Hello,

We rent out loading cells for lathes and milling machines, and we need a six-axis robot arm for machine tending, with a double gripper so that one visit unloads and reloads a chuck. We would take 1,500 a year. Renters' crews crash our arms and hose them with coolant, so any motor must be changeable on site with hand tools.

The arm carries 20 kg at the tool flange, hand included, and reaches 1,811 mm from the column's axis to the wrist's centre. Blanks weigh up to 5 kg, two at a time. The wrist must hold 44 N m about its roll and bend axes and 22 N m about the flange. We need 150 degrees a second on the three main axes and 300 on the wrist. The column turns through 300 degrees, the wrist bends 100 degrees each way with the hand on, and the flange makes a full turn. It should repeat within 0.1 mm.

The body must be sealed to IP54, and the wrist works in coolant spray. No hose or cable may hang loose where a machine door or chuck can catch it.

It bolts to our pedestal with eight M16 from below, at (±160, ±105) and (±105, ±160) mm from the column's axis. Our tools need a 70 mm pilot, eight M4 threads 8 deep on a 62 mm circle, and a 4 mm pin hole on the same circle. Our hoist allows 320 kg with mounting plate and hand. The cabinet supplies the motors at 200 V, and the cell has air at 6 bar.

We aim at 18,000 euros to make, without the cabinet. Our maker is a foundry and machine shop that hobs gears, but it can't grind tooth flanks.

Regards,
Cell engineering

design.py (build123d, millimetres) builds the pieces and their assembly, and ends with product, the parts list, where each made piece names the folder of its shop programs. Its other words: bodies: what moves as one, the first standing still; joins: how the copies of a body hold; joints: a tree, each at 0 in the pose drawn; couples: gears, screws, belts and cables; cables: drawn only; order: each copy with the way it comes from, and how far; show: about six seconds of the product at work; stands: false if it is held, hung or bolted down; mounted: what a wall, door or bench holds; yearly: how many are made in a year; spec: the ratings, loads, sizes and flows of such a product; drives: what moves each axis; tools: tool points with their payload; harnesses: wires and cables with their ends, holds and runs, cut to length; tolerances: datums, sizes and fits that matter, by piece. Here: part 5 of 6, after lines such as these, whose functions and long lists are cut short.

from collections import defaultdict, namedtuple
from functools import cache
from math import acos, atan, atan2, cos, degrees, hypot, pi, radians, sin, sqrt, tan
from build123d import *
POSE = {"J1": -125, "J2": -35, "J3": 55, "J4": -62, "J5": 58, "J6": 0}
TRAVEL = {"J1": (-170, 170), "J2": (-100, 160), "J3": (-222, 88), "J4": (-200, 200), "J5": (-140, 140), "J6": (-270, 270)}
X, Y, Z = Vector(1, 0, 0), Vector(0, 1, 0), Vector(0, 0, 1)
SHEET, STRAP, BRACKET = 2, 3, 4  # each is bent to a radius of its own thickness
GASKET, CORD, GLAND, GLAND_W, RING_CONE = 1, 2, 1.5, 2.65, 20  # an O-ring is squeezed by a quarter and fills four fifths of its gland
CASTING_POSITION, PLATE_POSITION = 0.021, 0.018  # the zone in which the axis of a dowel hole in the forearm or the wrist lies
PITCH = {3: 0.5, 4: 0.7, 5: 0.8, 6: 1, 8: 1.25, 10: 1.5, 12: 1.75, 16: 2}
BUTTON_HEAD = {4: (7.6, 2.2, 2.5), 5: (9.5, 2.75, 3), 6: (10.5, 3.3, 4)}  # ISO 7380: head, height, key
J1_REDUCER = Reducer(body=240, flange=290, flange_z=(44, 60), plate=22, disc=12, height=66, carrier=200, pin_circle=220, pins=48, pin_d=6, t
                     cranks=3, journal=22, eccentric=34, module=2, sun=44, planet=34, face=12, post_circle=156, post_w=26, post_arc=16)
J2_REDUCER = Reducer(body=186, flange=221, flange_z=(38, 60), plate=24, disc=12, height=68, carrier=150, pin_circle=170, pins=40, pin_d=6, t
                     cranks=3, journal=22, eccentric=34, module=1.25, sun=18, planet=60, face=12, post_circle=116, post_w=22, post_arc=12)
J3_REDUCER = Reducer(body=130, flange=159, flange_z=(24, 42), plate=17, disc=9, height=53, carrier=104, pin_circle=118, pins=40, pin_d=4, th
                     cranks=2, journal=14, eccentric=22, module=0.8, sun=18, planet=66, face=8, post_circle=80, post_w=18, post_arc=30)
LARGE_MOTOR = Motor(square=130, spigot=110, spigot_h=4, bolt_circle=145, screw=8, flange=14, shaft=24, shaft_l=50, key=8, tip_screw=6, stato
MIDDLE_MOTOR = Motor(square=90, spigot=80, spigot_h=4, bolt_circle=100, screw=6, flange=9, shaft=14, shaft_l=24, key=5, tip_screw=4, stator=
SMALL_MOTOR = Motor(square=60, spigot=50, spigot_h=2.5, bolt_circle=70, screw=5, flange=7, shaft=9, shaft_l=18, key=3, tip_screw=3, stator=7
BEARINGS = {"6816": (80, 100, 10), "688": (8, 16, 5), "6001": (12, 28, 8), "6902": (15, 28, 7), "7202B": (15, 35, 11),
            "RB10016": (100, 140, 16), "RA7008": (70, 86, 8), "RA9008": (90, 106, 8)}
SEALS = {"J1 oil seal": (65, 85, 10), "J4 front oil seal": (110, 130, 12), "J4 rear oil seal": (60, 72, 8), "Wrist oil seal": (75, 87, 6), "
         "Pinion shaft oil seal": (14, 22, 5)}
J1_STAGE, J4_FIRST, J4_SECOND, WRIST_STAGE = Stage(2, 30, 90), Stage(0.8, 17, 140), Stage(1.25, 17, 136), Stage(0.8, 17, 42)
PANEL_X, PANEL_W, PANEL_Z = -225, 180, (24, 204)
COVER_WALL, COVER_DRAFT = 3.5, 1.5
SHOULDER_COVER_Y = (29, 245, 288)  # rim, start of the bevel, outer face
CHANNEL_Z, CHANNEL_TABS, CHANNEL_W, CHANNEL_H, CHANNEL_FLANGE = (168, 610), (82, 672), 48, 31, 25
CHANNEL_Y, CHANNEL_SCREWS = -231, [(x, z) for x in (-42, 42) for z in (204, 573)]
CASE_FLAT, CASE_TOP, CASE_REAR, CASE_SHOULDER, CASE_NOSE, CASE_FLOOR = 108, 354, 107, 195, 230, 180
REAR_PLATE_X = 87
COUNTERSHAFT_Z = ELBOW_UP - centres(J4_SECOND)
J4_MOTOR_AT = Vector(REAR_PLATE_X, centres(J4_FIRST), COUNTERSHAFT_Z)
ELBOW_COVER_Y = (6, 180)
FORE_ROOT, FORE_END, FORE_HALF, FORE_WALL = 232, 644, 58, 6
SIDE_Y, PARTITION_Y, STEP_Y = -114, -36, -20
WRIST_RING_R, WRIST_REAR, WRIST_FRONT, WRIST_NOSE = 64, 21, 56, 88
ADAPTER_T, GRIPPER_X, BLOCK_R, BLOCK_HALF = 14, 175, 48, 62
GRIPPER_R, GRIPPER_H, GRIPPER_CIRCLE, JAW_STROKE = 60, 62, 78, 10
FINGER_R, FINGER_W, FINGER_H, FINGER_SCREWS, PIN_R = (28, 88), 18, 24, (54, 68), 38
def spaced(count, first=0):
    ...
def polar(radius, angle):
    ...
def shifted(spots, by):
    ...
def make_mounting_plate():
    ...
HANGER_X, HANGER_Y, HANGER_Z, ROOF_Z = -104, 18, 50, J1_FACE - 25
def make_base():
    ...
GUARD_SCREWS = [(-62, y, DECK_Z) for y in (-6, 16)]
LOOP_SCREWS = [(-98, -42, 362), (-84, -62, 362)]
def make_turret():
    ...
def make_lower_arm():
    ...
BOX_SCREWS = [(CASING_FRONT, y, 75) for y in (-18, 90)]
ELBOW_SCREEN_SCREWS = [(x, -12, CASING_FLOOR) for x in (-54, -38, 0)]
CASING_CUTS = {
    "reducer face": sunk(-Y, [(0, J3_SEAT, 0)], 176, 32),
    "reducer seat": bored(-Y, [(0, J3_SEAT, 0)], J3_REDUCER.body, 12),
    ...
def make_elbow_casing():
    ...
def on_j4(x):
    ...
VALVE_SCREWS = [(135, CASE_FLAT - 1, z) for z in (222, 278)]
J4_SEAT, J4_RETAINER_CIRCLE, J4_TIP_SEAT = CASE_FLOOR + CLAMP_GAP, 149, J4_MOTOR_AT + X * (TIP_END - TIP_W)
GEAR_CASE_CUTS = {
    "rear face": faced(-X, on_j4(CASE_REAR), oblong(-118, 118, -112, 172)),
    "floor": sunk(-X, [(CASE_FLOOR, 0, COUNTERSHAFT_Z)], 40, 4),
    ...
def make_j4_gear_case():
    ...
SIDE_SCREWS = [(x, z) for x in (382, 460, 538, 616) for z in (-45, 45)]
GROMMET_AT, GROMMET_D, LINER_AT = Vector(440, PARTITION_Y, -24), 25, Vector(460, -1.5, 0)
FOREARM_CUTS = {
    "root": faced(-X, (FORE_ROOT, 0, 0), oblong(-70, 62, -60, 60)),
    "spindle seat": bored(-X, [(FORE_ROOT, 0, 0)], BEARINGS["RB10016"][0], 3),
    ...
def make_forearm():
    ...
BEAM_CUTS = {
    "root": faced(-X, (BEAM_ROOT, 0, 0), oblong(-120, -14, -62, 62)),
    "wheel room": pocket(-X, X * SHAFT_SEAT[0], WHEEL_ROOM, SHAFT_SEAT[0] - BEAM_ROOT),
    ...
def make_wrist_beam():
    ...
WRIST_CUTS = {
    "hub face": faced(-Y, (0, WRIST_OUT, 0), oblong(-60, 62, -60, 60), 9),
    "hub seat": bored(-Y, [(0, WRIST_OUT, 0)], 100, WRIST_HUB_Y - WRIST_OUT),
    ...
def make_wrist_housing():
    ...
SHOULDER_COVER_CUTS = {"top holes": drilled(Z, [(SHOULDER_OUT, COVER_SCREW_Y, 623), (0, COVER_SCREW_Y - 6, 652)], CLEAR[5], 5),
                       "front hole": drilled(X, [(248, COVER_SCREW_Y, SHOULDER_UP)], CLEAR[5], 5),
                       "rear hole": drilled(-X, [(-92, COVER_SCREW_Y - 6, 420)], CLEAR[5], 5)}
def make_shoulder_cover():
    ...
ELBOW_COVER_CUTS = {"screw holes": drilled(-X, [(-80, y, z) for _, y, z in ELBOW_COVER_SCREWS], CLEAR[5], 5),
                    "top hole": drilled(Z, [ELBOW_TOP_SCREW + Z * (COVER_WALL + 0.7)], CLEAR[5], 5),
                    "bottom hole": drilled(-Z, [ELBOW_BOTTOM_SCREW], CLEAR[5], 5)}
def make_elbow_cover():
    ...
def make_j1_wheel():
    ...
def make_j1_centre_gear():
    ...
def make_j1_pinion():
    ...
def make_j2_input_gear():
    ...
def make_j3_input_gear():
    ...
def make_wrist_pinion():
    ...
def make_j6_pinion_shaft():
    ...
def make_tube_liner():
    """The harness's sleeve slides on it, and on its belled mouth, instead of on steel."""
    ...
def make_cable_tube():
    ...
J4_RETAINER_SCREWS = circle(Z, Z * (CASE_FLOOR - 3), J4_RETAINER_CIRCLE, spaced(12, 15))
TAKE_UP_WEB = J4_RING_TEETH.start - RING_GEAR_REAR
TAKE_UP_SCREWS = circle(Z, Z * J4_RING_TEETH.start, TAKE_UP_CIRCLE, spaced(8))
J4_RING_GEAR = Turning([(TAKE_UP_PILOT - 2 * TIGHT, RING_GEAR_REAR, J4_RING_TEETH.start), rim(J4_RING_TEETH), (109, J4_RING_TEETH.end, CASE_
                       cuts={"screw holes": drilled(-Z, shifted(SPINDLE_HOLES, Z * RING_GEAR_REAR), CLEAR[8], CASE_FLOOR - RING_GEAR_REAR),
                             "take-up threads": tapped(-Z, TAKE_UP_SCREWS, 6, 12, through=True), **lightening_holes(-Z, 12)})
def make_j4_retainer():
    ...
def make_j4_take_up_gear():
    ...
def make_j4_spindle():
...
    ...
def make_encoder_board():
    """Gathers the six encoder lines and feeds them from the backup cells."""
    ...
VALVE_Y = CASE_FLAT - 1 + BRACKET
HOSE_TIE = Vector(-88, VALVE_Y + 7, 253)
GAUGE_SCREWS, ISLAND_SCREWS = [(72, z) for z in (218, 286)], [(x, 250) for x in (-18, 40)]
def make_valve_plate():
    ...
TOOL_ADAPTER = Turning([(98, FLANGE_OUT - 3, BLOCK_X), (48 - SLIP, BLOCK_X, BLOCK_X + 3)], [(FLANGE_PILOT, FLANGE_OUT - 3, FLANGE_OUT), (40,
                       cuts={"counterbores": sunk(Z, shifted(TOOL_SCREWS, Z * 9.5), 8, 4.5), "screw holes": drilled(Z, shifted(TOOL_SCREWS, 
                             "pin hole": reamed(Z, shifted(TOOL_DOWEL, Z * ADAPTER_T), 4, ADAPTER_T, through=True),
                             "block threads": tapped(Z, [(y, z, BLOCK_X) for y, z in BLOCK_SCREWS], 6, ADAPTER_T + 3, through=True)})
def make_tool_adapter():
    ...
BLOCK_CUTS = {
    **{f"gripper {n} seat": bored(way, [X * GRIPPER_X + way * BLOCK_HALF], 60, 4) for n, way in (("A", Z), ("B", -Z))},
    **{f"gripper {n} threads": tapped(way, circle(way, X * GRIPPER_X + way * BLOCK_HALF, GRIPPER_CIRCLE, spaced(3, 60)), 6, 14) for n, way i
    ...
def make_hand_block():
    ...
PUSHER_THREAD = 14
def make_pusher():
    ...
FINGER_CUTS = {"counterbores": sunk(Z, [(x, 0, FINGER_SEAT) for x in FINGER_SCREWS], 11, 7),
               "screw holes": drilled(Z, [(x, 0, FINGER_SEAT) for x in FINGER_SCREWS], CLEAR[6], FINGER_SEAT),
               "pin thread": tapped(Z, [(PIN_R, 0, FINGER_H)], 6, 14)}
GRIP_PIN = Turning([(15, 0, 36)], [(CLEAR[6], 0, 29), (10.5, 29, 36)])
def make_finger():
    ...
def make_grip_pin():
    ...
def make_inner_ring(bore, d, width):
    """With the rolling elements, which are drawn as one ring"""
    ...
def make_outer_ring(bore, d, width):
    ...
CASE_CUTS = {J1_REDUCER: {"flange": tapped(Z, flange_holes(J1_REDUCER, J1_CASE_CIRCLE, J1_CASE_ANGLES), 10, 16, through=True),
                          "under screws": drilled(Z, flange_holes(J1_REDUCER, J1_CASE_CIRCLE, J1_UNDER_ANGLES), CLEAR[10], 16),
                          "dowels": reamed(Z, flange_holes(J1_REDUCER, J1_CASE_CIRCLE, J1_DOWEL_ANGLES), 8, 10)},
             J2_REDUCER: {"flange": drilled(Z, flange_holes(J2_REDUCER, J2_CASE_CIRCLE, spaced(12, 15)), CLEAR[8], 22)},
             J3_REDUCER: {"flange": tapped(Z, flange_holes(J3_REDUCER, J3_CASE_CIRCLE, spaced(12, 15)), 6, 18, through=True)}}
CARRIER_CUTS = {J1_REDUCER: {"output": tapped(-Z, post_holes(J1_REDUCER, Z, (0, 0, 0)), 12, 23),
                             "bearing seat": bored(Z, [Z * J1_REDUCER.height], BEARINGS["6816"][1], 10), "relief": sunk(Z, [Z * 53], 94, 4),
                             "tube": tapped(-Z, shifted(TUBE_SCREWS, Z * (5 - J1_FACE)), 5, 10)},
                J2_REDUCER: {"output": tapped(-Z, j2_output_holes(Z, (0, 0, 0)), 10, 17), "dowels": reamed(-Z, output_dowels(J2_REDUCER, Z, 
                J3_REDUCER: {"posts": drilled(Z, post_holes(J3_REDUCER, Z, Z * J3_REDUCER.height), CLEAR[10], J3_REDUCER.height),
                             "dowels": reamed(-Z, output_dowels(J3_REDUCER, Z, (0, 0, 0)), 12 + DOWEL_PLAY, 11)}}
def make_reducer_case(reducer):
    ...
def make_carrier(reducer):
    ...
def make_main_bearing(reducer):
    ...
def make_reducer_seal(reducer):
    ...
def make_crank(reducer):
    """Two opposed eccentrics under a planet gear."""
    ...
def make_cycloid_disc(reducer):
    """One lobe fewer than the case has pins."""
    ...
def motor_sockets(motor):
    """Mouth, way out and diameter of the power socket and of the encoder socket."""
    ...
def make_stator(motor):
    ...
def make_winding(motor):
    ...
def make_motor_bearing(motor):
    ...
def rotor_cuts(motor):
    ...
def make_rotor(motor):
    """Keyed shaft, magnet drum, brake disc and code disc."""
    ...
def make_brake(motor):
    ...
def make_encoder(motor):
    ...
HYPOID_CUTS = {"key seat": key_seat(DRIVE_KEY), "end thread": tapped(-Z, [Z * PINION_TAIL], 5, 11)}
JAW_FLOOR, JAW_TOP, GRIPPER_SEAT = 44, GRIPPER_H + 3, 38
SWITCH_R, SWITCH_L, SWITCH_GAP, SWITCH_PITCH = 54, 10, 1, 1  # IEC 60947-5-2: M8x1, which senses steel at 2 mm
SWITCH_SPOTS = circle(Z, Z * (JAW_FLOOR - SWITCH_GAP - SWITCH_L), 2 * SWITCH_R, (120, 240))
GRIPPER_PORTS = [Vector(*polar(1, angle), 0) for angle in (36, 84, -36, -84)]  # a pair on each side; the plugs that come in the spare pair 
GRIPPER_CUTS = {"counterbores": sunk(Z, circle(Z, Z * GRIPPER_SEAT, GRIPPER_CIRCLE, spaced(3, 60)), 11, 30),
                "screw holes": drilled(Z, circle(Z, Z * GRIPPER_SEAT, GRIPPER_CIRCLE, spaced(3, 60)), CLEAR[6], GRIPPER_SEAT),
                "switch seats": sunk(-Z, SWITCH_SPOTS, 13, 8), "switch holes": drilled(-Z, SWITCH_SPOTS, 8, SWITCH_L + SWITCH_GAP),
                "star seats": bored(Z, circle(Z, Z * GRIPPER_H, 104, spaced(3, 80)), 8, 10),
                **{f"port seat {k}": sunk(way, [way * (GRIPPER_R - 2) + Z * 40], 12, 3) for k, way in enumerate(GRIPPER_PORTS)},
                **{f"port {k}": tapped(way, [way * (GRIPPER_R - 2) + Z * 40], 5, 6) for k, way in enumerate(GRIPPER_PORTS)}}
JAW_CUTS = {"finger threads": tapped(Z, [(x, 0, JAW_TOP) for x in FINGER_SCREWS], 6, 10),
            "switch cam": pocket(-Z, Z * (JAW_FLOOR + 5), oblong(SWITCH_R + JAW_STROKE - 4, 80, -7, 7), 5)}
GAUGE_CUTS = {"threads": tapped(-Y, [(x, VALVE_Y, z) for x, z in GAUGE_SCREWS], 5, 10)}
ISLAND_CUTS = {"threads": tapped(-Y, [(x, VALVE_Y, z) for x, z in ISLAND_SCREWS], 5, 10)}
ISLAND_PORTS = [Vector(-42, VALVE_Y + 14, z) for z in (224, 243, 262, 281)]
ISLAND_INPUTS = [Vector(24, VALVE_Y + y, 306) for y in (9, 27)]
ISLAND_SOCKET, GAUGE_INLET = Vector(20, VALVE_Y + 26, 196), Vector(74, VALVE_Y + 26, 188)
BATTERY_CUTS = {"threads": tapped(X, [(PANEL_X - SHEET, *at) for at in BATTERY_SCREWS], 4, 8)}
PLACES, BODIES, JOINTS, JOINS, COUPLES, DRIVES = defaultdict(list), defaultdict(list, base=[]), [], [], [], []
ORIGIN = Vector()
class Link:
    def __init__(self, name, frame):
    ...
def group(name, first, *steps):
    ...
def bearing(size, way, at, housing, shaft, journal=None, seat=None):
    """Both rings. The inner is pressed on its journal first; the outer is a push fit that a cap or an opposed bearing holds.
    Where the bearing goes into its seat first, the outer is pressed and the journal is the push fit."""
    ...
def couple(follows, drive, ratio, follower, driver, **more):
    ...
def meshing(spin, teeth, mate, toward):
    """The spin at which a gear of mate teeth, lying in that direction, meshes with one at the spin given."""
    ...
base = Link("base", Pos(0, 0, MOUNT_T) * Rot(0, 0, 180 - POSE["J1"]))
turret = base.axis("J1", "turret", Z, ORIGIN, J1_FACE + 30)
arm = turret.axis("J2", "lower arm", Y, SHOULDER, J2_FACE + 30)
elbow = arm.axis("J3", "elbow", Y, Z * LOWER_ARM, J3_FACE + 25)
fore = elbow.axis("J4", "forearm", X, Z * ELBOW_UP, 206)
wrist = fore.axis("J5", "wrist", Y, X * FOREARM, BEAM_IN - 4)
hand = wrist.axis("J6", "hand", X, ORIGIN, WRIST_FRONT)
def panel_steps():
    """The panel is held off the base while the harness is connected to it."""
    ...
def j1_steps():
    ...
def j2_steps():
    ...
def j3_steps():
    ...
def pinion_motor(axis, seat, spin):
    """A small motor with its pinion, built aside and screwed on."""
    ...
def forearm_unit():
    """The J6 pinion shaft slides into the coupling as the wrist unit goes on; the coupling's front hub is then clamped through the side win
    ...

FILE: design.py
def j4_steps():
    counter_at, nose = Vector(0, 0, COUNTERSHAFT_Z), elbow.within(X, on_j4(0))
    spin = meshing(POSE["J4"], J4_SECOND.wheel, J4_SECOND.pinion, -90)
    counter, spindle = elbow.spindle("J4 countershaft", X, counter_at + X * 184).within(X, counter_at, spin), fore.within(X)
    couple(counter.name, "J4", -J4_SECOND.wheel / J4_SECOND.pinion, "J4 countershaft-1", "J4 ring gear-1")
    couple("J4 rotor", counter.name, -J4_FIRST.wheel / J4_FIRST.pinion, "Wrist pinion-2", "J4 wheel-1")
    upper_arm = group(
        "upper arm", elbow.put("J4 gear case"), elbow.step(bearing("6001", X, counter_at + X * CASE_FLOOR, elbow, counter, seat="J4 gear case-1"), -X, 110),
        elbow.step(bearing("688", X, J4_TIP_SEAT, elbow, Link("J4 rotor", elbow.frame), seat="J4 gear case-1"), -X),
        group("J4 spindle", spindle.put("J4 spindle"), elbow.step(bearing("RB10016", X, on_j4(CASE_FLOOR), elbow, fore, "J4 spindle-1"), -X, 130)),
        elbow.step("@J4 spindle", -X, 150), elbow.step(nose.put("J4 retainer"), -X, 110), nose.screws(4, 16, -Z, J4_RETAINER_SCREWS),
        elbow.pressed("J4 front oil seal", "J4 gear case-1", -X, [on_j4(CASE_NOSE)], X),
        elbow.step(spindle.put("J4 ring gear", spin=TAKE_UP), -X, 110), elbow.step(spindle.put("J4 take-up gear", spin=-TAKE_UP), -X, 110),
        spindle.within(spin=TAKE_UP).screws(6, 16, -Z, shifted(TAKE_UP_SCREWS, Z * -TAKE_UP_WEB)), forearm_unit(), fore.step("@forearm", X), spindle.screws(8, 100, -Z, J4_RING_GEAR.cuts["screw holes"].spots),
        group("countershaft", counter.put("J4 countershaft"), counter.pressed("Parallel key", "J4 countershaft-1", Z, [(KEYED_D / 2, 0, J4_KEY_AT)], X),
              counter.pressed("J4 wheel", "J4 countershaft-1", Z, [ORIGIN], -Z, 50),
              elbow.step(bearing("6001", -X, counter_at + X * CASE_REAR, elbow, counter, "J4 countershaft-1"), -X)),
        elbow.step("@countershaft", -X, 100),
        elbow.pressed("Dowel 6x16", "J4 gear case-1", X, shifted(REAR_CUTS["dowels"].spots, X * -8), -X),
        elbow.step(elbow.put("Rear plate"), -X, 40), elbow.screws(6, 25, -X, REAR_CUTS["counterbores"].spots),
        elbow.pressed("J4 rear oil seal", "Rear plate-1", X, [on_j4(REAR_PLATE_X)], -X), elbow.o_ring(REAR_CUTS["motor ring seat"], width=CORD),
        *pinion_motor("J4", elbow.within(X, J4_MOTOR_AT), meshing(spin, J4_FIRST.wheel, J4_FIRST.pinion, 0)),
        elbow.plugs(REAR_CUTS["take-up ports"]), elbow.plugs(GEAR_CASE_CUTS["oil ports"]))
    return [upper_arm, elbow.step("@upper arm", Z, 80), elbow.screws(10, 35, -Z, CASING_CUTS["shelf screw seats"].spots)]


def gripper_steps(name, way):
    body = hand.within(way, X * GRIPPER_X + way * BLOCK_HALF, 0)
    parts, fingers = [body.put("Gripper body")], []
    for k, angle in enumerate(spaced(3), 1):
        jaw = body.within(spin=angle).joint(f"gripper {name} jaw {k}", f"gripper {name} jaw {k}", X, (40, 0, 48), "slide", range=[-JAW_STROKE, 0])
        parts.append(jaw.put("Gripper jaw"))
        DRIVES.append({"joint": jaw.name, "by": [parts[0], parts[-1]], "rated": 600, "peak": 640, "speed": 100})
        fingers += [jaw.step(jaw.put("Finger", Z, Z * JAW_TOP), Z), jaw.screws(6, 25, Z, shifted(FINGER_CUTS["counterbores"].spots, Z * JAW_TOP)),
                    jaw.step(jaw.put("Grip pin", Z, (PIN_R, 0, JAW_TOP + FINGER_H)), Z), jaw.screws(6, 40, Z, [(PIN_R, 0, JAW_TOP + FINGER_H + GRIP_PIN.bores[0][2])])]
    if name == "B":
        fingers.append(body.pressed("Pressure star", parts[0], Z, [ORIGIN]))
    valves = [body.step(body.put("Check valve", port, port * (GRIPPER_R - 2) + Z * 40, 90 * way.Z), port, 12) for port in GRIPPER_PORTS if port.Y * way.Z > 0]
    return [body.step(parts, Z), {**body.screws(6, 50, Z, GRIPPER_CUTS["counterbores"].spots), "travel": 80}, *fingers,
            body.step(body.put("Jaw switch", -Z, SWITCH_SPOTS[way.Z < 0]), -Z, 12), *valves]


def hand_steps():
    flange = hand.within(X)
    return [group("tool adapter", flange.put("Tool adapter"), flange.pressed("Dowel 4x12", "Tool adapter-1", Z, shifted(TOOL_DOWEL, Z * -6), -Z)), flange.step("@tool adapter", Z),
            flange.screws(4, 16, Z, TOOL_ADAPTER.cuts["counterbores"].spots), hand.step(hand.put("Hand block"), X),
            {**hand.screws(6, 60, X, BLOCK_CUTS["counterbores"].spots), "travel": 130}, hand.step(hand.put("Pusher", X, X * (GRIPPER_X + BLOCK_R)), X),
            hand.pressed("Hose bush", "Hand block-1", Y, BLOCK_CUTS["hose port"].spots), *gripper_steps("A", Z), *gripper_steps("B", -Z)]

def dress_steps():
    """Brackets, valves and covers. The arm's harness comes tied to the cable cover, before the other covers and the panel."""
    lifted = Z * BRACKET
    return [
        turret.step(turret.put("Loop bracket"), Z), turret.screws(6, 12, Z, shifted(LOOP_SCREWS, lifted)),
        group("wire guide", elbow.put("Wire guide"), elbow.step([elbow.put(f"Wrist {name.split()[1]} socket", -X, at) for name, at in WRIST_SOCKETS.items()], -X),
              elbow.step([elbow.put("Lock nut M16", X, at + X * BRACKET) for at in WRIST_SOCKETS.values()], X, 30)),
        elbow.step("@wire guide", -X), elbow.screws(5, 12, -X, shifted(GUIDE_SCREWS, X * -BRACKET), "Button"),
        group("valves", elbow.put("Valve plate"), elbow.step([elbow.put("Gauge block"), elbow.put("Valve island")], Y),
              elbow.screws(5, 12, -Y, [(x, VALVE_Y - BRACKET, z) for x, z in GAUGE_SCREWS + ISLAND_SCREWS], "Button")),
        elbow.step("@valves", Y), elbow.screws(6, 16, Y, shifted(VALVE_SCREWS, Y * BRACKET)),
        arm.step(arm.put("Cable cover"), -Y), arm.screws(8, 16, -Y, [(x, CHANNEL_Y - STRAP, z) for x, z in CHANNEL_SCREWS]),
        turret.step(turret.put("Cable guard"), -X, 120), turret.screws(6, 12, Z, shifted(GUARD_SCREWS, lifted)),
        fore.step(fore.put("Side gasket"), -Y), fore.step(fore.put("Side cover"), -Y),
        fore.screws(4, 10, -Y, [(x, SIDE_Y - GASKET - SIDE_COVER_T, z) for x, z in SIDE_SCREWS], "Button"),
        group("elbow screen", elbow.put("Elbow screen"), elbow.pressed("Clinch nut M5", "Elbow screen-1", Z, shifted(ELBOW_SCREEN_CUTS["nut hole"].spots, Z * SHEET))),
        elbow.step("@elbow screen", -Z, 50), elbow.screws(5, 10, -Z, shifted(ELBOW_SCREEN_SCREWS, Z * -SHEET), "Button"),
        elbow.step(elbow.put("Elbow cover"), Y, 200), *[elbow.screws(5, 12, cut.way, cover_seats(cut, ELBOW_COVER_Y[0]), "Button") for cut in ELBOW_COVER_CUTS.values()],
        group("junction box", elbow.put("Junction box"), elbow.step([elbow.put("Tool socket", Y, TOOL_SOCKET_AT), elbow.put("Air union", Y, AIR_OUTLET_AT)], Y),
              elbow.step([elbow.put(f"Lock nut M{thread}", -Y, at - Y * SHEET) for thread, at in ((16, TOOL_SOCKET_AT), (14, AIR_OUTLET_AT))], -Y, 30)),
        elbow.step("@junction box", X, 140), elbow.screws(5, 10, X, shifted(BOX_SCREWS, X * SHEET), "Button"),
        turret.step(turret.put("Shoulder cover"), Y, 280),
        *[turret.screws(5, 12, cut.way, cover_seats(cut, SHOULDER_COVER_Y[0]), "Button") for cut in SHOULDER_COVER_CUTS.values()]]


def cover_seats(cut, rim_y):
    """Where a screw's head meets a cover's drafted wall."""
    return [spot - cut.way * ((spot.Y - BUTTON_HEAD[5][0] / 2 - rim_y) * tan(radians(COVER_DRAFT))) for spot in cut.spots]


# The screws of the ABS covers and of the battery box have a dry nylon patch.
# Every other screw is set with an anaerobic locker, which also seals the threads that run through. Rear plate, gear plate, J5 hub and wrist nose are bedded
# in liquid gasket. Shims set the hypoid and bevel meshes, preload the hypoid pinions' bearings and pinch the crossed rollers' inner rings.
# These, the grease and the oil aren't drawn
ORDER = [*j1_steps(), *j2_steps(), *j3_steps(), *j4_steps(), *hand_steps(), *dress_steps(), *panel_steps()]


# ================================================================ wiring
AXES = list(TRAVEL)


def encoder_nets(axis):
    return ["+5V", "GND", f"RQ_{axis}", f"XRQ_{axis}", "VBAT", "GND", "SCREEN"]


# The net on each pin of the encoder board's plugs; no two plugs have the same number of poles.
# The screens meet on the board, whose four standoffs earth them to the panel.
BOARD_PLUGS = {"J1": [net for axis in AXES[:3] for net in encoder_nets(axis)] + ["GND"], "J2": [net for axis in AXES[3:] for net in encoder_nets(axis)] + ["GND"] * 3,
               "J3": ["+5V_IN", "GND"] * 2 + [f"{line}_{axis}" for axis in AXES for line in ("RQ", "XRQ")] + ["SCREEN"] * 2, "J4": ["CELLS", "GND"]}
# Motor, its copy, its plugs, its power cable's cores in mm2 and its rated amps.
Supply = namedtuple("Supply", "motor copy plugs mm2 amps")
SUPPLIES = {"J1": Supply(LARGE_MOTOR, ("Large motor brake-1",) * 2, ("M23 6", "M12 8"), 1.5, 9), "J2": Supply(LARGE_MOTOR, ("Large motor brake-2",) * 2, ("M23 6", "M12 8"), 1.5, 9),
            "J3": Supply(MIDDLE_MOTOR, ("Middle motor stator-1", "Middle motor brake-1"), ("M17 6", "M12 8"), 0.5, 4.5),
            **{axis: Supply(SMALL_MOTOR, (f"Small motor encoder-{k}",) * 2, ("M12 power 6", "M12 8"), 0.34, 2.5) for k, axis in enumerate(("J5", "J6", "J4"), 1)}}
# The contacts of U, V, W, earth, brake and its return. Each plug has five poles and an earth contact, which makes first and is bonded to the shell.
POWER_PINS = {"M23 6": ["1", "2", "6", "PE", "4", "5"], "M17 6": ["1", "2", "3", "PE", "4", "5"], "M12 power 6": ["1", "2", "3", "PE", "4", "5"]}
VALVE_NETS = ["+24V", "0V", "RO1", "RO2", "RO3", "RO4", "RI1", "RI2"]
COLOURS = ["white", "brown", "green", "yellow", "grey", "pink", "blue", "red"]


def end(copy, by, at, out, row=None, leaves=None, **more):
    """A cable's end, in the coordinates of the piece that it is on."""
    piece, _, number = copy.rpartition("-")
    seat = Link(copy, PLACES[piece][int(number) - 1])
    ways = {word: seat.heading(way) for word, way in (("out", out), ("row", row), ("exit", leaves)) if way is not None}
    return {"on": copy, "by": by, "at": seat.point(at), **ways, **more}


KEYED = "by the length of its branch and a numbered sleeve"


def motor_ends(axis):
    """All plugs are sealed. J6's are angled, for the motor room narrows behind it."""
    supply = SUPPLIES[axis]
    return {f"{axis} {line}": end(copy, plug, mouth, out, out.cross(Y), -Y if axis == "J6" else None, keyed=KEYED)
            for line, copy, plug, (mouth, out, _) in zip(("power", "encoder"), supply.copy, supply.plugs, motor_sockets(supply.motor))}


def wrist_ends(face, suffix="", leaves=None):
    """The plugs on one face of the wire guide's four sockets."""
    return {f"{axis} {line}{suffix}": end(f"Wrist {line} socket-{k}", plug, face, face.normalized(), X, leaves, keyed=KEYED)
            for k, axis in enumerate(AXES[4:], 1) for line, plug in zip(("power", "encoder"), SUPPLIES[axis].plugs)}


def later(ends, step):
    return {name: {**plug, "after": step} for name, plug in ends.items()}


def motor_cable(axis, start):
    """Phases, earth and brake in one jacket, on which the plug's gland seals. At the base's socket each axis has six poles in a row."""
    supply = SUPPLIES[axis]
    pins = POWER_PINS[supply.plugs[0]]
    poles = [str(6 * AXES.index(axis) + pole) for pole in range(1, 7)] if start == "power" else pins
    cores = [(f"{phase}_{axis}", colour, supply.amps) for phase, colour in zip("UVW", ("red", "white", "black"))]
    cores += [("PE", "green-yellow", 0), (f"BRAKE_{axis}", "brown", 0.3), (f"BRAKE_RETURN_{axis}", "blue", 0.3)]
    return {"kind": f"6x{supply.mm2} ETFE torsion robot cable 600 V", "from": start, "to": f"{axis} power",
            "cores": [[net, pole, pin, colour, amps] for (net, colour, amps), pole, pin in zip(cores, poles, pins)]}


def encoder_cable(axis, start, first=0):
    """Three pairs, and the screen's drain wire as the seventh core."""
    return {"kind": "7x0.14 screened twisted-pair ETFE torsion robot cable", "from": start, "to": f"{axis} encoder",
            "cores": [[net, str(first + pin), str(pin), COLOURS[pin - 1], 0.2 if pin < 3 else 0.01] for pin, net in enumerate(encoder_nets(axis), 1)]}


def switch_lead(k):
    return {"kind": "3x0.14 robot cable, yellow", "d": 4, "from": f"input {k}", "to": f"switch {k}",
            "cores": [["+24V", "1", "1", "brown", 0.02], [f"RI{k}", "4", "2", "black", 0.01], ["0V", "3", "3", "blue", 0.02]]}


def valve_cable(start, finish):
    return {"kind": "8x0.14 ETFE torsion robot cable, grey", "from": start, "to": finish, "cores": [[net, str(pin), str(pin), COLOURS[pin - 1], 0.2] for pin, net in enumerate(VALVE_NETS, 1)]}


def hose(d, colour, start, finish):
    return {"kind": f"{colour} PU air hose", "d": d, "from": start, "to": finish}


def hold(link, at, along, **by):
    return {**by, "at": link.point(at), "along": link.heading(Vector(along).normalized())}


def run(*stops, cover=None):
    """Ends, holds and free lengths in turn; a link among them gives the frame of the points that follow it."""
    via, link = [], None
    for stop in stops:
        if isinstance(stop, Link):
            link = stop
        else:
            via.append(link.point(stop) if isinstance(stop, tuple) else stop)
    return {"via": via, "cover": cover} if cover else via


def grid(link, centre, across, up, columns, rows, pitch):
    """The contacts on the back of a socket."""
    return {str(columns * r + c + 1): link.point(Vector(centre) + (across * (c - (columns - 1) / 2) + up * (r - (rows - 1) / 2)) * pitch) for r in range(rows) for c in range(columns)}


# The controller stands in a cabinet of its own. Its rails, and what they reach through the connector panel:
#   200 V three-phase from the six-axis amplifier: J1 and J2 9 A (27 at peak), J3 4.5 A (13.5), J4 to J6 2.5 A (7.5); three cores and an earth to each motor.
#     J1 and J2 take the power socket's 40 A poles and M23 plugs of 28 A; the others its 16 A poles, and plugs of 14 A (J3) and 8 A.
#   90 V from the amplifier's brake outputs: 0.3 A a brake, in the motor's plug. The stop buttons drop the amplifier's contactors and with them the brakes.
#   5 V from the amplifier's encoder inputs: 0.2 A an encoder; signal socket, encoder board with its 2 A fuse, one screened cable an encoder.
#   6 V from the four cells in the battery box: keeps the encoders counting while the cabinet is off; through the board's diode and 330 ohms, which limit a short to 0.02 A.
#   24 V from the controller's hand outputs: 0.2 A for four valves and two jaw switches; tool socket, valve cable to the elbow and on to the valve island.
#   Air at 6 bar: union on the panel, 6 mm hose to the elbow and the regulators, four 4 mm hoses from the valves to the grippers.
POWER_BACK, SIGNAL_BACK = Vector(PANEL_X + 8, *POWER_SOCKET_AT), Vector(PANEL_X + 10, *SIGNAL_SOCKET_AT)
# Below J1 the bundle lies in a free loop round the axis, which opens and closes with the turret. Its 920 mm take 185 degrees a metre, of the 251 that the stiffest cable bears.
ARM_HARNESS = {
    "name": "Arm", "after": "Cable cover-1",
    "ends": {"power": end("Power socket-1", "ferrule", POWER_BACK, X, pins={**grid(base, POWER_BACK, Y, Z, 3, 12, 7), "PE": base.point(POWER_BACK + (-11, 0, 48))}),
             "earth": end("Earth stud-1", "ring M6", -Z, X, Z),
             "arm encoders": {"board": "Encoder board-1", "ref": "J1"}, "wrist encoders": {"board": "Encoder board-1", "ref": "J2"},
             "valves in": end("Tool socket-2", "M12 8", Z * -12, -Z, X), "air in": end("Air union-2", "fitting", Z * -16, -Z),
             "valves out": end("Tool socket-1", "M12 8", Z * -12, -Z, X), "air out": end("Air union-1", "fitting", Z * -16, -Z),
             **{name: plug for axis in AXES[:4] for name, plug in motor_ends(axis).items()}, **wrist_ends(Z * -12)},
    "holds": {"hanger": hold(base, (HANGER_X, HANGER_Y - BUNDLE_D / 2 - 2.5, HANGER_Z), X, tie="Cable hanger-1"),
              "deck": hold(turret, DECK_TIE, Z, tie="Motor screen-1"),
              "turret loop": hold(turret, (LOOP_X, -150, 366), (0, *polar(1, 180 + LOOP_DROP)), tie="Loop bracket-1"),
              "arm foot": hold(arm, (0, -249, CHANNEL_TABS[0] + 25), Z, tie="Cable cover-1"),
              "arm head": hold(arm, (0, -249, CHANNEL_TABS[1] - 25), Z, tie="Cable cover-1"),
              "elbow loop": hold(elbow, (ELBOW_KNEE + 19, -117, ELBOW_TIE_Z), Y, tie="Elbow bracket-1"),
              "junction": hold(elbow, (190, 22, 26), (-1, 0.6, -0.2)),
              "rear fork": hold(elbow, (54, 17, 126), (-0.45, 0, 1))},
    "runs": [*[run(name, length, "hanger") for name, length in (("power", 180), ("arm encoders", 172), ("wrist encoders", 190), ("valves in", 120), ("air in", 162))],
             run("earth", 245, base, (-64, -46, 190), (-100, -40, 130), (-144, -14, 80), "hanger"),
             run("hanger", 920, base, (-45, -22, 48), (5, -88, 40), (75, -78, 36), (108, -10, 40), (80, 62, 50), (10, 88, 70), (-45, 55, 110), (-28, 10, 170), (0, 0, 240),
                 turret, (0, 0, 330), "deck", cover="sleeve"),
             run("deck", 101, "J1 power", cover="sleeve"), run("deck", 115, "J1 encoder"),
             run("deck", 315, turret, (40, 41, 452), (110, 60, 420), (176, 100, 436), "J2 power", cover="sleeve"), run("deck", 292, turret, (36, 42, 440), (90, 56, 408), (130, 110, 432), "J2 encoder"),
             run("deck", 290, turret, (-6, -6, 460), (-44, -36, 470), (-84, -74, 429), (-92, -118, 389), "turret loop", cover="sleeve"),
             run("turret loop", 720, turret, (-70, -225, 300), (40, -270, 255), (170, -275, 330), (178, -262, 470), "arm foot", cover="grey sleeve"),
             run("arm foot", 542, "arm head", cover="grey sleeve"),
             run("arm head", 570, arm, (20, -262, 740), elbow, (120, -260, 95), (215, -190, 105), "elbow loop", cover="grey sleeve"),
             run("elbow loop", 186, elbow, (239, -62, 86), (226, -10, 48), "junction", cover="sleeve"),
             run("junction", 130, "J3 power", cover="sleeve"), *[run("junction", length, name) for name, length in (("J3 encoder", 165), ("valves out", 180), ("air out", 180))],
             run("junction", 194, elbow, (120, 26, 34), (78, 20, 70), "rear fork", cover="sleeve"),
             run("rear fork", 290, elbow, (10, 22, 160), (-80, 22, 158), (-122, 48, 150), "J4 power", cover="sleeve"),
             run("rear fork", 275, elbow, (14, 24, 176), (-80, 24, 194), (-116, 38, 172), "J4 encoder"),
             run("rear fork", 108, "J5 power", cover="sleeve"), run("rear fork", 93, "J6 power", cover="sleeve"), run("rear fork", 122, "J5 encoder"), run("rear fork", 96, "J6 encoder")],
    "wires": [["PE", "power.PE", "earth.1", "2.5 mm2 green-yellow flex 600 V", 0]],
    "cables": [*[motor_cable(axis, "power") for axis in AXES], *[encoder_cable(axis, ("arm encoders", "wrist encoders")[k // 3], 7 * (k % 3)) for k, axis in enumerate(AXES)],
               valve_cable("valves in", "valves out"), hose(6, "black", "air in", "air out")],
}
# Laid in the bare forearm, plug by plug through the partition, with the slit grommet closed round it. J6's motor is plugged as it passes the side window.
# The rear plugs are drawn through the spindle as the forearm goes on. J4 twists the bundle by 345 degrees a metre, of the 401 that its cables bear.
FOREARM_HARNESS = {
    "name": "Forearm", "after": "Conduit liner-1",
    "ends": {**later(wrist_ends(Z * 14, " in", -Y), "@wire guide"), **later(motor_ends("J5"), "@wrist unit"), **motor_ends("J6")},
    "holds": {"guide": hold(elbow, GUIDE_TIE, X, tie="Wire guide-1", after="@wire guide"), "grommet": hold(fore, GROMMET_AT + Y * 6, -Y, by="Grommet-1")},
    "runs": [*[run(f"{name} in", length, "guide") for name, length in zip(WRIST_SOCKETS, (105, 130, 100, 115))],
             run("guide", 580, elbow, (110, 0, 240), fore, (250, 6, -14), (305, 18, -28), (385, 26, -32), (432, 6, -30), "grommet"),
             *[run("grommet", length, name) for name, length in (("J5 power", 52), ("J5 encoder", 75), ("J6 power", 120), ("J6 encoder", 130))]],
    "cables": [cable for axis in AXES[4:] for cable in (motor_cable(axis, f"{axis} power in"), encoder_cable(axis, f"{axis} encoder in"))],
}
PANEL_HARNESSES = [
    {"name": "Encoder link", "after": "Encoder board-1",
     "ends": {"board": {"board": "Encoder board-1", "ref": "J3"},
              "socket": end("Signal socket-1", "solder", Z * -12, -Z, pins={**grid(base, SIGNAL_BACK, Y, Z, 4, 4, 3.5), "17": base.point(SIGNAL_BACK + Z * 8)})},
     "runs": [run("board", 124, base, (-164, 13, 78), "socket")],
     "cables": [{"kind": "17x0.14 screened twisted-pair cable", "from": "board", "to": "socket",  # eight pairs and the drain wire
                 "cores": [[net, str(pin), str(pin), COLOURS[(pin - 1) % 8], 0.6 if pin < 5 else 0.01] for pin, net in enumerate(BOARD_PLUGS["J3"][:17], 1)]}]},
    {"name": "Battery lead", "after": "Encoder board-1",
     "ends": {"board": {"board": "Encoder board-1", "ref": "J4"}, "cells": end("Battery box-1", "lead", (PANEL_X - SHEET, BATTERY_AT[0], BATTERY_AT[1] - 36), X, Y, pitch=2)},
     "runs": [run("cells", 90, base, (-185, 42, 86), "board", cover="twisted")],
     "wires": [["CELLS", "cells.1", "board.1", "AWG24 red", 0.01], ["GND", "cells.2", "board.2", "AWG24 black", 0.01]]},
]
HAND_HARNESSES = [
    {"name": "Valve lead",
     "ends": {"elbow": end("Tool socket-1", "M12 8", Z * 14, Z, X, -Y), "island": end("Valve island-1", "M12 8", ISLAND_SOCKET, -Z, Y, X)},
     "runs": [run("elbow", 205, elbow, (108, 190, 130), (80, 150, 165), "island")], "cables": [valve_cable("elbow", "island")]},
    {"name": "Air feed",
     "ends": {"elbow": end("Air union-1", "fitting", Z * 14, Z), "regulators": end("Gauge block-1", "fitting", GAUGE_INLET, -Z)},
     "runs": [run("elbow", 260, elbow, (92, 235, 40), (76, 190, 110), "regulators")], "cables": [hose(6, "black", "elbow", "regulators")]},
    {"name": "Hand lines",
     "ends": {**{f"valve {k}": end("Valve island-1", "fitting", port, -X) for k, port in enumerate(ISLAND_PORTS, 1)},
              **{f"input {k}": end("Valve island-1", "M8 4", mouth, -X, Z, keyed="by a numbered sleeve") for k, mouth in enumerate(ISLAND_INPUTS, 1)},
              **{f"gripper {k}": end(f"Check valve-{k}", "fitting", (32, 0, 11), X) for k in (1, 2, 3, 4)},
              **{f"switch {k}": end(f"Jaw switch-{k}", "lead", Z * 12, Z, X, pitch=1) for k in (1, 2)}},
     "holds": {"gather": hold(elbow, HOSE_TIE, -X, tie="Valve plate-1"), "port": hold(hand, BLOCK_CUTS["hose port"].spots[0], Y, by="Hose bush-1")},
     "runs": [*[run(f"valve {k}", length, "gather") for k, length in enumerate((60, 49, 49, 60), 1)], *[run(f"input {k}", length, "gather") for k, length in enumerate((104, 107), 1)],
              run("gather", 1380, elbow, (-140, 84, 222), (-136, 30, 258), (-70, 4, 316), (20, 0, 316), (100, 0, 262), fore, (260, -2, 8), (430, -4, 2), (600, -4, 2), (720, -8, 16), (800, -4, 20),
                  wrist, (20, 0, 0), hand, (130, -6, 0), "port"),
              *[run("port", length, f"gripper {k}") for k, length in enumerate((135, 95, 135, 95), 1)], *[run("port", 105, f"switch {k}", cover="sleeve") for k in (1, 2)]],
     "cables": [*[hose(4, "yellow", f"valve {k}", f"gripper {k}") for k in (1, 2, 3, 4)], switch_lead(1), switch_lead(2)]},
]
HARNESSES = [ARM_HARNESS, FOREARM_HARNESS, *PANEL_HARNESSES, *HAND_HARNESSES]
# The hand lines lie loose in this conduit, which the cuff holds at the wrist. It reaches 250 mm back from the liner's mouth, and J5's full travel draws it
# out by 160 mm on a bend of 80 mm radius, or 230 on one of 100. Its sliding end is given as fixed
CONDUIT_START = LINER_AT.X + LINER_L - 250
CONDUIT = {"d": CONDUIT_D, "finish": "black rubber",
           "through": [[link.name, link.point((x, y, 0)), link.heading(X)]
                       for link, x, y in ((fore, CONDUIT_START, LINER_AT.Y), (fore, LINER_AT.X + LINER_L, LINER_AT.Y), (fore, FORE_END, 0), (wrist, WRIST_REAR, 0))]}

# ================================================================ the pieces
YELLOW, YELLOW_PLASTIC, DARK, BLACK, STEEL, BLACKENED = "#f6c90a paint", "#f6c90a plastic", "#4c474b paint", "#17171a paint", "steel", "blackened steel"
IRON, CAST_ALLOY, ALLOY, GEAR_STEEL, SHAFT_STEEL, SHEET_STEEL = "cast iron", "aluminium A356", "aluminium 6061-T6", "case-hardening steel 16MnCr5", "steel C45", "structural steel S355"
TEMPERED_STEEL = "alloy steel 42CrMo4"
MADE = {
    (IRON, DARK): ["Base"],
    (IRON, YELLOW): ["Turret"],
    (CAST_ALLOY, YELLOW): ["Lower arm", "Elbow casing", "J4 gear case", "Forearm", "Wrist beam", "Wrist housing"],
    ("ABS", YELLOW_PLASTIC): ["Shoulder cover", "Elbow cover"],
    (GEAR_STEEL, STEEL): ["J1 centre gear", "J1 pinion", "J2 input gear", "J3 input gear", "Wrist pinion", "J6 pinion shaft", "J4 countershaft", "Drive wheel"],
    (SHAFT_STEEL, STEEL): ["Cable tube", "J4 spindle", "J4 retainer", "Thrust plate", "J5 hub", "Cross spacer", "Pinion spacer", "Grip pin"],
    (TEMPERED_STEEL, STEEL): ["Cross shaft", "J1 wheel", "J4 wheel", "J4 ring gear", "J4 take-up gear"],
    (TEMPERED_STEEL, BLACKENED): ["J1 stop"],
    (SHAFT_STEEL, BLACKENED): ["J6 flange", "J2 stop", "Small stop", "Pusher"],
    (SHAFT_STEEL, YELLOW): ["Stop dog"],
    (ALLOY, YELLOW): ["J5 retainer", "Beam cap", "Wrist nose", "Gear plate", "Side cover"],
    (ALLOY, "#1b1b1e anodised"): ["Rear plate", "Tool adapter", "Hand block", "Finger"],
    (ALLOY, "aluminium"): ["Motor block", "Conduit liner"],
    ("acetal (POM)", YELLOW_PLASTIC): ["Conduit cuff"],
    ("acetal (POM)", "black plastic"): ["Tube liner"],
    (SHEET_STEEL, YELLOW): ["Cable cover", "Cable guard", "Motor screen", "Elbow screen", "Loop bracket", "Elbow bracket", "Junction box"],
    (SHEET_STEEL, BLACK): ["Cable hanger", "Wire guide", "Valve plate", "Connector panel"],
    ("mild steel S235", "#262428 paint"): ["Mounting plate"],
    ("rubber NBR", "black rubber"): ["Side gasket", "Panel gasket", "Deck grommet", "Small buffer", "J2 buffer"],
    ("FR4", "green plastic"): ["Encoder board"],
}


def threads(cuts):
    return [{"male": False, "d": cut.size, "pitch": PITCH[cut.size], "from": list(spot), "to": list(spot - cut.way * cut.depth)}
            for cut in cuts.values() if "tap" in cut.kind for spot in cut.spots]


def thread(d, pitch, start, end, male=True):
    return [{"male": male, "d": d, "pitch": pitch, "from": [0, 0, start], "to": [0, 0, end]}]


def bought(name, finish, grams, material="steel", **more):
    return {"bought": name, "finish": finish, "material": material, "grams": grams, **more}


PIECES = {name: {"folder": name.lower().replace(" ", "_").replace("-", "_"), "material": material, "finish": finish} for (material, finish), names in MADE.items() for name in names}
PIECES["Pusher"]["threads"], PIECES["Hand block"]["threads"] = thread(8, PITCH[8], -3, -PUSHER_THREAD), threads(BLOCK_CUTS)
STANDARDS = {"Cap screw": "ISO4762", "Button screw": "ISO7380", "Set screw": "ISO4026", "Dowel": "ISO2338", "Washer": "ISO7089", "Clinch nut": "CLINCH"}
GRADES = {"Cap screw": " 12.9"}  # the washers are of class 300 HV
for name in PLACES:
    kind, _, size = name.rpartition(" ")
    if kind in STANDARDS:
        PIECES[name] = {"bought": f"{STANDARDS[kind]} {size}{GRADES.get(kind, '')}", "finish": BLACKENED if "screw" in kind or name == "Washer M10" else STEEL}
    elif kind == "O-ring":
        PIECES[name] = {"bought": f"ORING {size}", "material": "rubber NBR"}
# Grams of case, carrier, seal, each main bearing, each crank and each disc.
for axis, reducer, name, grams in (("J1", J1_REDUCER, "hollow two-stage cycloidal reducer 1176 N m", (5700, 8100, 90, 500, 590, 1750)),
                                   ("J2", J2_REDUCER, "two-stage cycloidal reducer 1225 N m", (4100, 5300, 70, 410, 670, 1350)),
                                   ("J3", J3_REDUCER, "two-stage cycloidal reducer 412 N m", (1800, 2100, 35, 130, 230, 500))):
    for part, finish, weight in zip(("reducer case", "reducer carrier", "reducer seal", "main bearing", "crank", "cycloid disc"), (BLACKENED, BLACKENED, "black rubber", STEEL, STEEL, STEEL), grams):
        PIECES[f"{axis} {part}"] = bought(name, finish, weight, "rubber NBR" if "seal" in part else "steel")
    PIECES[f"{axis} reducer case"]["threads"], PIECES[f"{axis} reducer carrier"]["threads"] = threads(CASE_CUTS[reducer]), threads(CARRIER_CUTS[reducer])
# Grams of stator housing, rotor, winding, brake, encoder and each bearing.
for size, motor, rating, grams in (("Large", LARGE_MOTOR, "2.5 kW 12 N m 4000 rpm", (3300, 3200, 3600, 2200, 300, 150)),
                                   ("Middle", MIDDLE_MOTOR, "1 kW 4 N m 5000 rpm", (1200, 1250, 1500, 900, 200, 40)),
                                   ("Small", SMALL_MOTOR, "0.5 kW 1.2 N m 6000 rpm", (400, 300, 480, 380, 90, 15))):
    for part, finish, weight in zip(("stator", "rotor", "winding", "brake", "encoder", "bearing"), (BLACK, STEEL, "copper", BLACK, "#b3201a plastic", STEEL), grams):
        PIECES[f"{size} motor {part}"] = bought(f"AC servo motor 200 V {rating} with 90 V brake, shaft seal and absolute encoder", finish, weight)
    PIECES[f"{size} motor rotor"]["threads"] = threads(rotor_cuts(motor))
for size, (bore, d, width) in BEARINGS.items():
    for ring in ("inner", "outer"):
        kind = {"R": "crossed roller", "7": "angular contact ball", "6": "ball"}[size[0]]
        # J5's bearing also takes the forces of both hypoid meshes, so it is the kind without a cage, in the same size.
        name = "full-complement crossed roller bearing CRBS708V" if size == "RA7008" else f"{kind} bearing {size}"
        PIECES[f"Bearing {size} {ring}"] = bought(f"{name} {bore}x{d}x{width}", STEEL, round((d * d - bore * bore) * width / 450))
for name, (bore, d, width) in SEALS.items():
    PIECES[name] = bought(f"radial shaft seal NBR {bore}x{d}x{width}", "black rubber", round((d * d - bore * bore) * width / 800), "rubber NBR")
for size in (14, 16, 20):
    PIECES[f"Lock nut M{size}"] = bought(f"panel nut M{size}x1", "nickel", size // 3, "brass", threads=thread(size, 1, 0, 4, male=False))
GRIPPER = "three-jaw gripper with pneumatic cylinder and closing spring, size 100, 10 mm a jaw, 1800 N at 6 bar"
SWITCH_THREADS = [{**hole, "pitch": SWITCH_PITCH} for hole in threads({"switches": GRIPPER_CUTS["switch holes"]._replace(kind="tap through")})]
VALVES = "valve island, four 3/2 solenoid valves 24 V 1 W and two inputs, fed by its flanged twin regulator with gauges, 10 bar"
PIECES.update({
    "J1 centre bearing": {**PIECES["J1 main bearing"], "grams": 150},
    "J5 hypoid ring": bought("hypoid reducer set 30:1, lapped pair", STEEL, 250), "J5 hypoid pinion": bought("hypoid reducer set 30:1, lapped pair", STEEL, 168, threads=threads(HYPOID_CUTS)),
    "J6 hypoid ring": bought("hypoid reducer set 17:1, lapped pair", STEEL, 190), "J6 hypoid pinion": bought("hypoid reducer set 17:1, lapped pair", STEEL, 181, threads=threads(HYPOID_CUTS)),
    "Bevel pinion": bought("bevel gear module 2.5, 30 teeth, hardened", STEEL, 220), "Bevel gear": bought("bevel gear module 2.5, 36 teeth, hardened", STEEL, 335),
    "Parallel key": bought("parallel key DIN 6885 B 5x5x10", STEEL, 2),
    "End washer 32": bought("shaft end washer 6.6x32x3", STEEL, 18), "End washer 20": bought("shaft end washer 5.5x20x3", STEEL, 7), "End washer 18": bought("washer ISO 7093 M6", STEEL, 3),
    "End washer 17": bought("hardened washer DIN 6340 6.4x17x3", BLACKENED, 4.6), "Toothed washer": bought("toothed lock washer DIN 6798 A 6.4", "zinc steel", 0.4),
    "Coupling": bought("backlash-free jaw coupling size 9, 20x30, clamp hubs bored 9, 5 N m", "aluminium", 18, "aluminium"),
    "Sealing plug": bought("screw plug M10 with bonded seal", BLACKENED, 7, threads=thread(10, PITCH[10], 0, -6)),
    "Core plug": bought("rubber end cap NBR 36x7", "black rubber", 6, "rubber NBR"),
    "Grommet": bought("slit rubber grommet 11.5x25", "black rubber", 4, "rubber NBR"),
    "Earth stud": {"bought": "ISO4762 M6x12", "finish": "zinc steel"}, "Standoff": {"bought": f"STANDOFF M3x{STANDOFF_H + SHEET}"},
    "Gripper body": bought(GRIPPER, "#a39468 paint", 1100, "aluminium", threads=threads(GRIPPER_CUTS) + SWITCH_THREADS),
    "Gripper jaw": bought(GRIPPER, BLACKENED, 150, threads=threads(JAW_CUTS)), "Pressure star": bought("sprung pressure star for a three-jaw gripper, size 100", BLACKENED, 140),
    "Check valve": bought("throttle check valve M5 with push-in fitting 4", "copper", 35, "aluminium", threads=thread(5, PITCH[5], 0, -5)),
    "Jaw switch": bought("inductive proximity switch M8x1, flush, range 2 mm, 24 V, with lead", "nickel", 12, "brass", threads=thread(8, SWITCH_PITCH, 0, -SWITCH_L)),
    "Hose bush": bought("slit rubber bush 12.5x22", "black rubber", 3, "rubber NBR"),
    "Gauge block": bought(VALVES, "aluminium", 450, "aluminium", threads=threads(GAUGE_CUTS)),
    "Valve island": bought(VALVES, "black plastic", 620, "aluminium", threads=threads(ISLAND_CUTS)),
    "Power socket": bought("heavy-duty modular panel socket size 24 B, 400 V, 8 poles 40 A, 32 poles 16 A and earth", "grey paint", 390, "aluminium"),
    "Signal socket": bought("panel socket M23, 17 poles", "nickel", 50, "brass", threads=thread(20, 1, 0, -12)),
    **{name: bought(f"sealed feed-through socket M12, {poles}", "nickel", 30, "brass", threads=thread(16, 1, 0, -12))
       for name, poles in (("Tool socket", "8 poles 24 V 2 A"), ("Wrist encoder socket", "8 poles 24 V 2 A, screened"), ("Wrist power socket", "5 poles and earth 630 V 8 A"))},
    "Air union": bought("push-in bulkhead union 6", "nickel", 25, "brass", threads=thread(14, 1, 0, -16)),
    "Battery box": bought("battery box with four 1.5 V C cells and screw lid", "black plastic", 420, "ABS", threads=threads(BATTERY_CUTS)),
})


def placed(position, *cuts):
    return {"features": [{"at": list(spot - cut.way * cut.depth / 2), "d": cut.size, "position": position} for cut in cuts for spot in cut.spots]}

# The dowels of forearm and wrist stand near each other, in round holes that are held to close positions.
TOLERANCES = {"Forearm": placed(CASTING_POSITION, FOREARM_CUTS["beam dowels"], FOREARM_CUTS["bracket dowels"]),
              "Wrist beam": placed(CASTING_POSITION, BEAM_CUTS["dowels"], BEAM_CUTS["thrust plate dowels"]),
              "Motor block": placed(PLATE_POSITION, MOTOR_BLOCK_CUTS["dowels"]), "Gear plate": placed(PLATE_POSITION, GEAR_PLATE_CUTS["dowels"]),
              "Thrust plate": placed(PLATE_POSITION, THRUST_CUTS["dowels"]), "Wrist housing": placed(CASTING_POSITION, WRIST_CUTS["hub dowels"]),
              "J5 hub": placed(PLATE_POSITION, J5_HUB.cuts["housing dowels"], J5_HUB.cuts["ring gear dowels"]),
              "Cross shaft": placed(PLATE_POSITION, CROSS_SHAFT.cuts["pinion dowels"]), "J6 flange": placed(PLATE_POSITION, J6_FLANGE.cuts["gear dowels"])}


def copies(name, shape):
    return [place * shape for place in PLACES[name]]


def moves(seconds, grip=None, **angles):
    jaws = {} if grip is None else {f"gripper A jaw {k}": -grip for k in (1, 2, 3)}
    return {"move": {**{axis: angle - POSE[axis] for axis, angle in angles.items()}, **jaws}, "seconds": seconds}


if __name__ == "__main__":
    assembly = Compound(children=[
        *copies("Mounting plate", make_mounting_plate()),  # Mounting plate
        *copies("Base", make_base()),  # Base
        *copies("Cable hanger", make_cable_hanger()),  # Cable hanger
        *copies("J1 centre gear", make_j1_centre_gear()),  # J1 centre gear
        *copies("J1 wheel", make_j1_wheel()),  # J1 wheel
        *copies("J1 stop", make_j1_stop()),  # J1 stop
        *copies("Small stop", make_small_stop()),  # Small stop
        *copies("Cable tube", make_cable_tube()),  # Cable tube
        *copies("Tube liner", make_tube_liner()),  # Tube liner
        *copies("Turret", make_turret()),  # Turret
        *copies("Stop dog", make_stop_dog()),  # Stop dog
        *copies("Motor screen", make_motor_screen()),  # Motor screen
        *copies("J1 pinion", make_j1_pinion()),  # J1 pinion
        *copies("Lower arm", make_lower_arm()),  # Lower arm
        *copies("J2 stop", make_j2_stop()),  # J2 stop
        *copies("J2 input gear", make_j2_input_gear()),  # J2 input gear
        *copies("Elbow casing", make_elbow_casing()),  # Elbow casing
        *copies("Elbow bracket", make_elbow_bracket()),  # Elbow bracket
        *copies("J3 input gear", make_j3_input_gear()),  # J3 input gear
        *copies("J4 gear case", make_j4_gear_case()),  # J4 gear case
        *copies("J4 spindle", make_j4_spindle()),  # J4 spindle
        *copies("J4 ring gear", make_j4_ring_gear()),  # J4 ring gear
        *copies("J5 retainer", make_j5_retainer()),  # J5 retainer
        *copies("Wrist housing", make_wrist_housing()),  # Wrist housing
        *copies("J5 hub", make_j5_hub()),  # J5 hub
        *copies("Cross shaft", make_cross_shaft()),  # Cross shaft
        *copies("J6 flange", make_j6_flange()),  # J6 flange
        *copies("Wrist nose", make_wrist_nose()),  # Wrist nose
        *copies("Conduit cuff", make_conduit_cuff()),  # Conduit cuff
        *copies("Beam cap", make_beam_cap()),  # Beam cap
        *copies("Gear plate", make_gear_plate()),  # Gear plate
        *copies("Wrist pinion", make_wrist_pinion()),  # Wrist pinion
        *copies("Wrist beam", make_wrist_beam()),  # Wrist beam
        *copies("Forearm", make_forearm()),  # Forearm
        *copies("Conduit liner", make_conduit_liner()),  # Conduit liner
        *copies("J6 pinion shaft", make_j6_pinion_shaft()),  # J6 pinion shaft
        *copies("Motor block", make_motor_block()),  # Motor block
        *copies("J4 countershaft", make_j4_countershaft()),  # J4 countershaft
        *copies("J4 wheel", make_j4_wheel()),  # J4 wheel
        *copies("Rear plate", make_rear_plate()),  # Rear plate
        *copies("Small buffer", make_buffer(SMALL_STOP)),  # Small buffer
        *copies("Deck grommet", make_deck_grommet()),  # Deck grommet
        *copies("J2 buffer", make_buffer(J2_STOP)),  # J2 buffer
        *copies("J4 retainer", make_j4_retainer()),  # J4 retainer
        *copies("J4 take-up gear", make_j4_take_up_gear()),  # J4 take-up gear
        *copies("Cross spacer", make_cross_spacer()),  # Cross spacer
        *copies("Drive wheel", make_drive_wheel()),  # Drive wheel
        *copies("Pinion spacer", make_pinion_spacer()),  # Pinion spacer
        *copies("Thrust plate", make_thrust_plate()),  # Thrust plate
        *copies("Tool adapter", make_tool_adapter()),  # Tool adapter
        *copies("Hand block", make_hand_block()),  # Hand block
        *copies("Pusher", make_pusher()),  # Pusher
        *copies("Finger", make_finger()),  # Finger
        *copies("Grip pin", make_grip_pin()),  # Grip pin
        *copies("Loop bracket", make_loop_bracket()),  # Loop bracket
        *copies("Wire guide", make_wire_guide()),  # Wire guide
        *copies("Valve plate", make_valve_plate()),  # Valve plate
        *copies("Cable cover", make_cable_cover()),  # Cable cover
        *copies("Cable guard", make_cable_guard()),  # Cable guard
        *copies("Side gasket", make_side_gasket()),  # Side gasket
        *copies("Side cover", make_side_cover()),  # Side cover
        *copies("Elbow screen", make_elbow_screen()),  # Elbow screen
        *copies("Elbow cover", make_elbow_cover()),  # Elbow cover
        *copies("Junction box", make_junction_box()),  # Junction box
        *copies("Shoulder cover", make_shoulder_cover()),  # Shoulder cover
        *copies("Connector panel", make_connector_panel()),  # Connector panel
        *copies("Encoder board", make_encoder_board()),  # Encoder board
        *copies("Panel gasket", make_panel_gasket()),  # Panel gasket
        *copies("J1 reducer case", make_reducer_case(J1_REDUCER)),  # J1 reducer case
        *copies("J1 reducer carrier", make_carrier(J1_REDUCER)),  # J1 reducer carrier
        *copies("J1 reducer seal", make_reducer_seal(J1_REDUCER)),  # J1 reducer seal
        *copies("J1 main bearing", make_main_bearing(J1_REDUCER)),  # J1 main bearing
        *copies("J1 crank", make_crank(J1_REDUCER)),  # J1 crank
        *copies("J1 cycloid disc", make_cycloid_disc(J1_REDUCER)),  # J1 cycloid disc
        *copies("J2 reducer case", make_reducer_case(J2_REDUCER)),  # J2 reducer case
        *copies("J2 reducer carrier", make_carrier(J2_REDUCER)),  # J2 reducer carrier
        *copies("J2 reducer seal", make_reducer_seal(J2_REDUCER)),  # J2 reducer seal
        *copies("J2 main bearing", make_main_bearing(J2_REDUCER)),  # J2 main bearing
        *copies("J2 crank", make_crank(J2_REDUCER)),  # J2 crank
        *copies("J2 cycloid disc", make_cycloid_disc(J2_REDUCER)),  # J2 cycloid disc
        *copies("J3 reducer case", make_reducer_case(J3_REDUCER)),  # J3 reducer case
        *copies("J3 reducer carrier", make_carrier(J3_REDUCER)),  # J3 reducer carrier
        *copies("J3 reducer seal", make_reducer_seal(J3_REDUCER)),  # J3 reducer seal
        *copies("J3 main bearing", make_main_bearing(J3_REDUCER)),  # J3 main bearing
        *copies("J3 crank", make_crank(J3_REDUCER)),  # J3 crank
        *copies("J3 cycloid disc", make_cycloid_disc(J3_REDUCER)),  # J3 cycloid disc
        *copies("Large motor stator", make_stator(LARGE_MOTOR)),  # Large motor stator
        *copies("Large motor rotor", make_rotor(LARGE_MOTOR)),  # Large motor rotor
        *copies("Large motor winding", make_winding(LARGE_MOTOR)),  # Large motor winding
        *copies("Large motor brake", make_brake(LARGE_MOTOR)),  # Large motor brake
        *copies("Large motor encoder", make_encoder(LARGE_MOTOR)),  # Large motor encoder
        *copies("Large motor bearing", make_motor_bearing(LARGE_MOTOR)),  # Large motor bearing
        *copies("Middle motor stator", make_stator(MIDDLE_MOTOR)),  # Middle motor stator
        *copies("Middle motor rotor", make_rotor(MIDDLE_MOTOR)),  # Middle motor rotor
        *copies("Middle motor winding", make_winding(MIDDLE_MOTOR)),  # Middle motor winding
        *copies("Middle motor brake", make_brake(MIDDLE_MOTOR)),  # Middle motor brake
        *copies("Middle motor encoder", make_encoder(MIDDLE_MOTOR)),  # Middle motor encoder
        *copies("Middle motor bearing", make_motor_bearing(MIDDLE_MOTOR)),  # Middle motor bearing
        *copies("Small motor stator", make_stator(SMALL_MOTOR)),  # Small motor stator
        *copies("Small motor rotor", make_rotor(SMALL_MOTOR)),  # Small motor rotor
        *copies("Small motor winding", make_winding(SMALL_MOTOR)),  # Small motor winding
        *copies("Small motor brake", make_brake(SMALL_MOTOR)),  # Small motor brake
        *copies("Small motor encoder", make_encoder(SMALL_MOTOR)),  # Small motor encoder
        *copies("Small motor bearing", make_motor_bearing(SMALL_MOTOR)),  # Small motor bearing
        *copies("Bearing 6816 outer", make_outer_ring(*BEARINGS["6816"])),  # Bearing 6816 outer
        *copies("Bearing 6816 inner", make_inner_ring(*BEARINGS["6816"])),  # Bearing 6816 inner
        *copies("Bearing 688 outer", make_outer_ring(*BEARINGS["688"])),  # Bearing 688 outer
        *copies("Bearing 688 inner", make_inner_ring(*BEARINGS["688"])),  # Bearing 688 inner
        *copies("Bearing 6001 outer", make_outer_ring(*BEARINGS["6001"])),  # Bearing 6001 outer
        *copies("Bearing 6001 inner", make_inner_ring(*BEARINGS["6001"])),  # Bearing 6001 inner
        *copies("Bearing RA7008 outer", make_outer_ring(*BEARINGS["RA7008"])),  # Bearing RA7008 outer
        *copies("Bearing RA7008 inner", make_inner_ring(*BEARINGS["RA7008"])),  # Bearing RA7008 inner
        *copies("Bearing 6902 outer", make_outer_ring(*BEARINGS["6902"])),  # Bearing 6902 outer
        *copies("Bearing 6902 inner", make_inner_ring(*BEARINGS["6902"])),  # Bearing 6902 inner
        *copies("Bearing RA9008 outer", make_outer_ring(*BEARINGS["RA9008"])),  # Bearing RA9008 outer
        *copies("Bearing RA9008 inner", make_inner_ring(*BEARINGS["RA9008"])),  # Bearing RA9008 inner
        *copies("Bearing RB10016 outer", make_outer_ring(*BEARINGS["RB10016"])),  # Bearing RB10016 outer
        *copies("Bearing RB10016 inner", make_inner_ring(*BEARINGS["RB10016"])),  # Bearing RB10016 inner
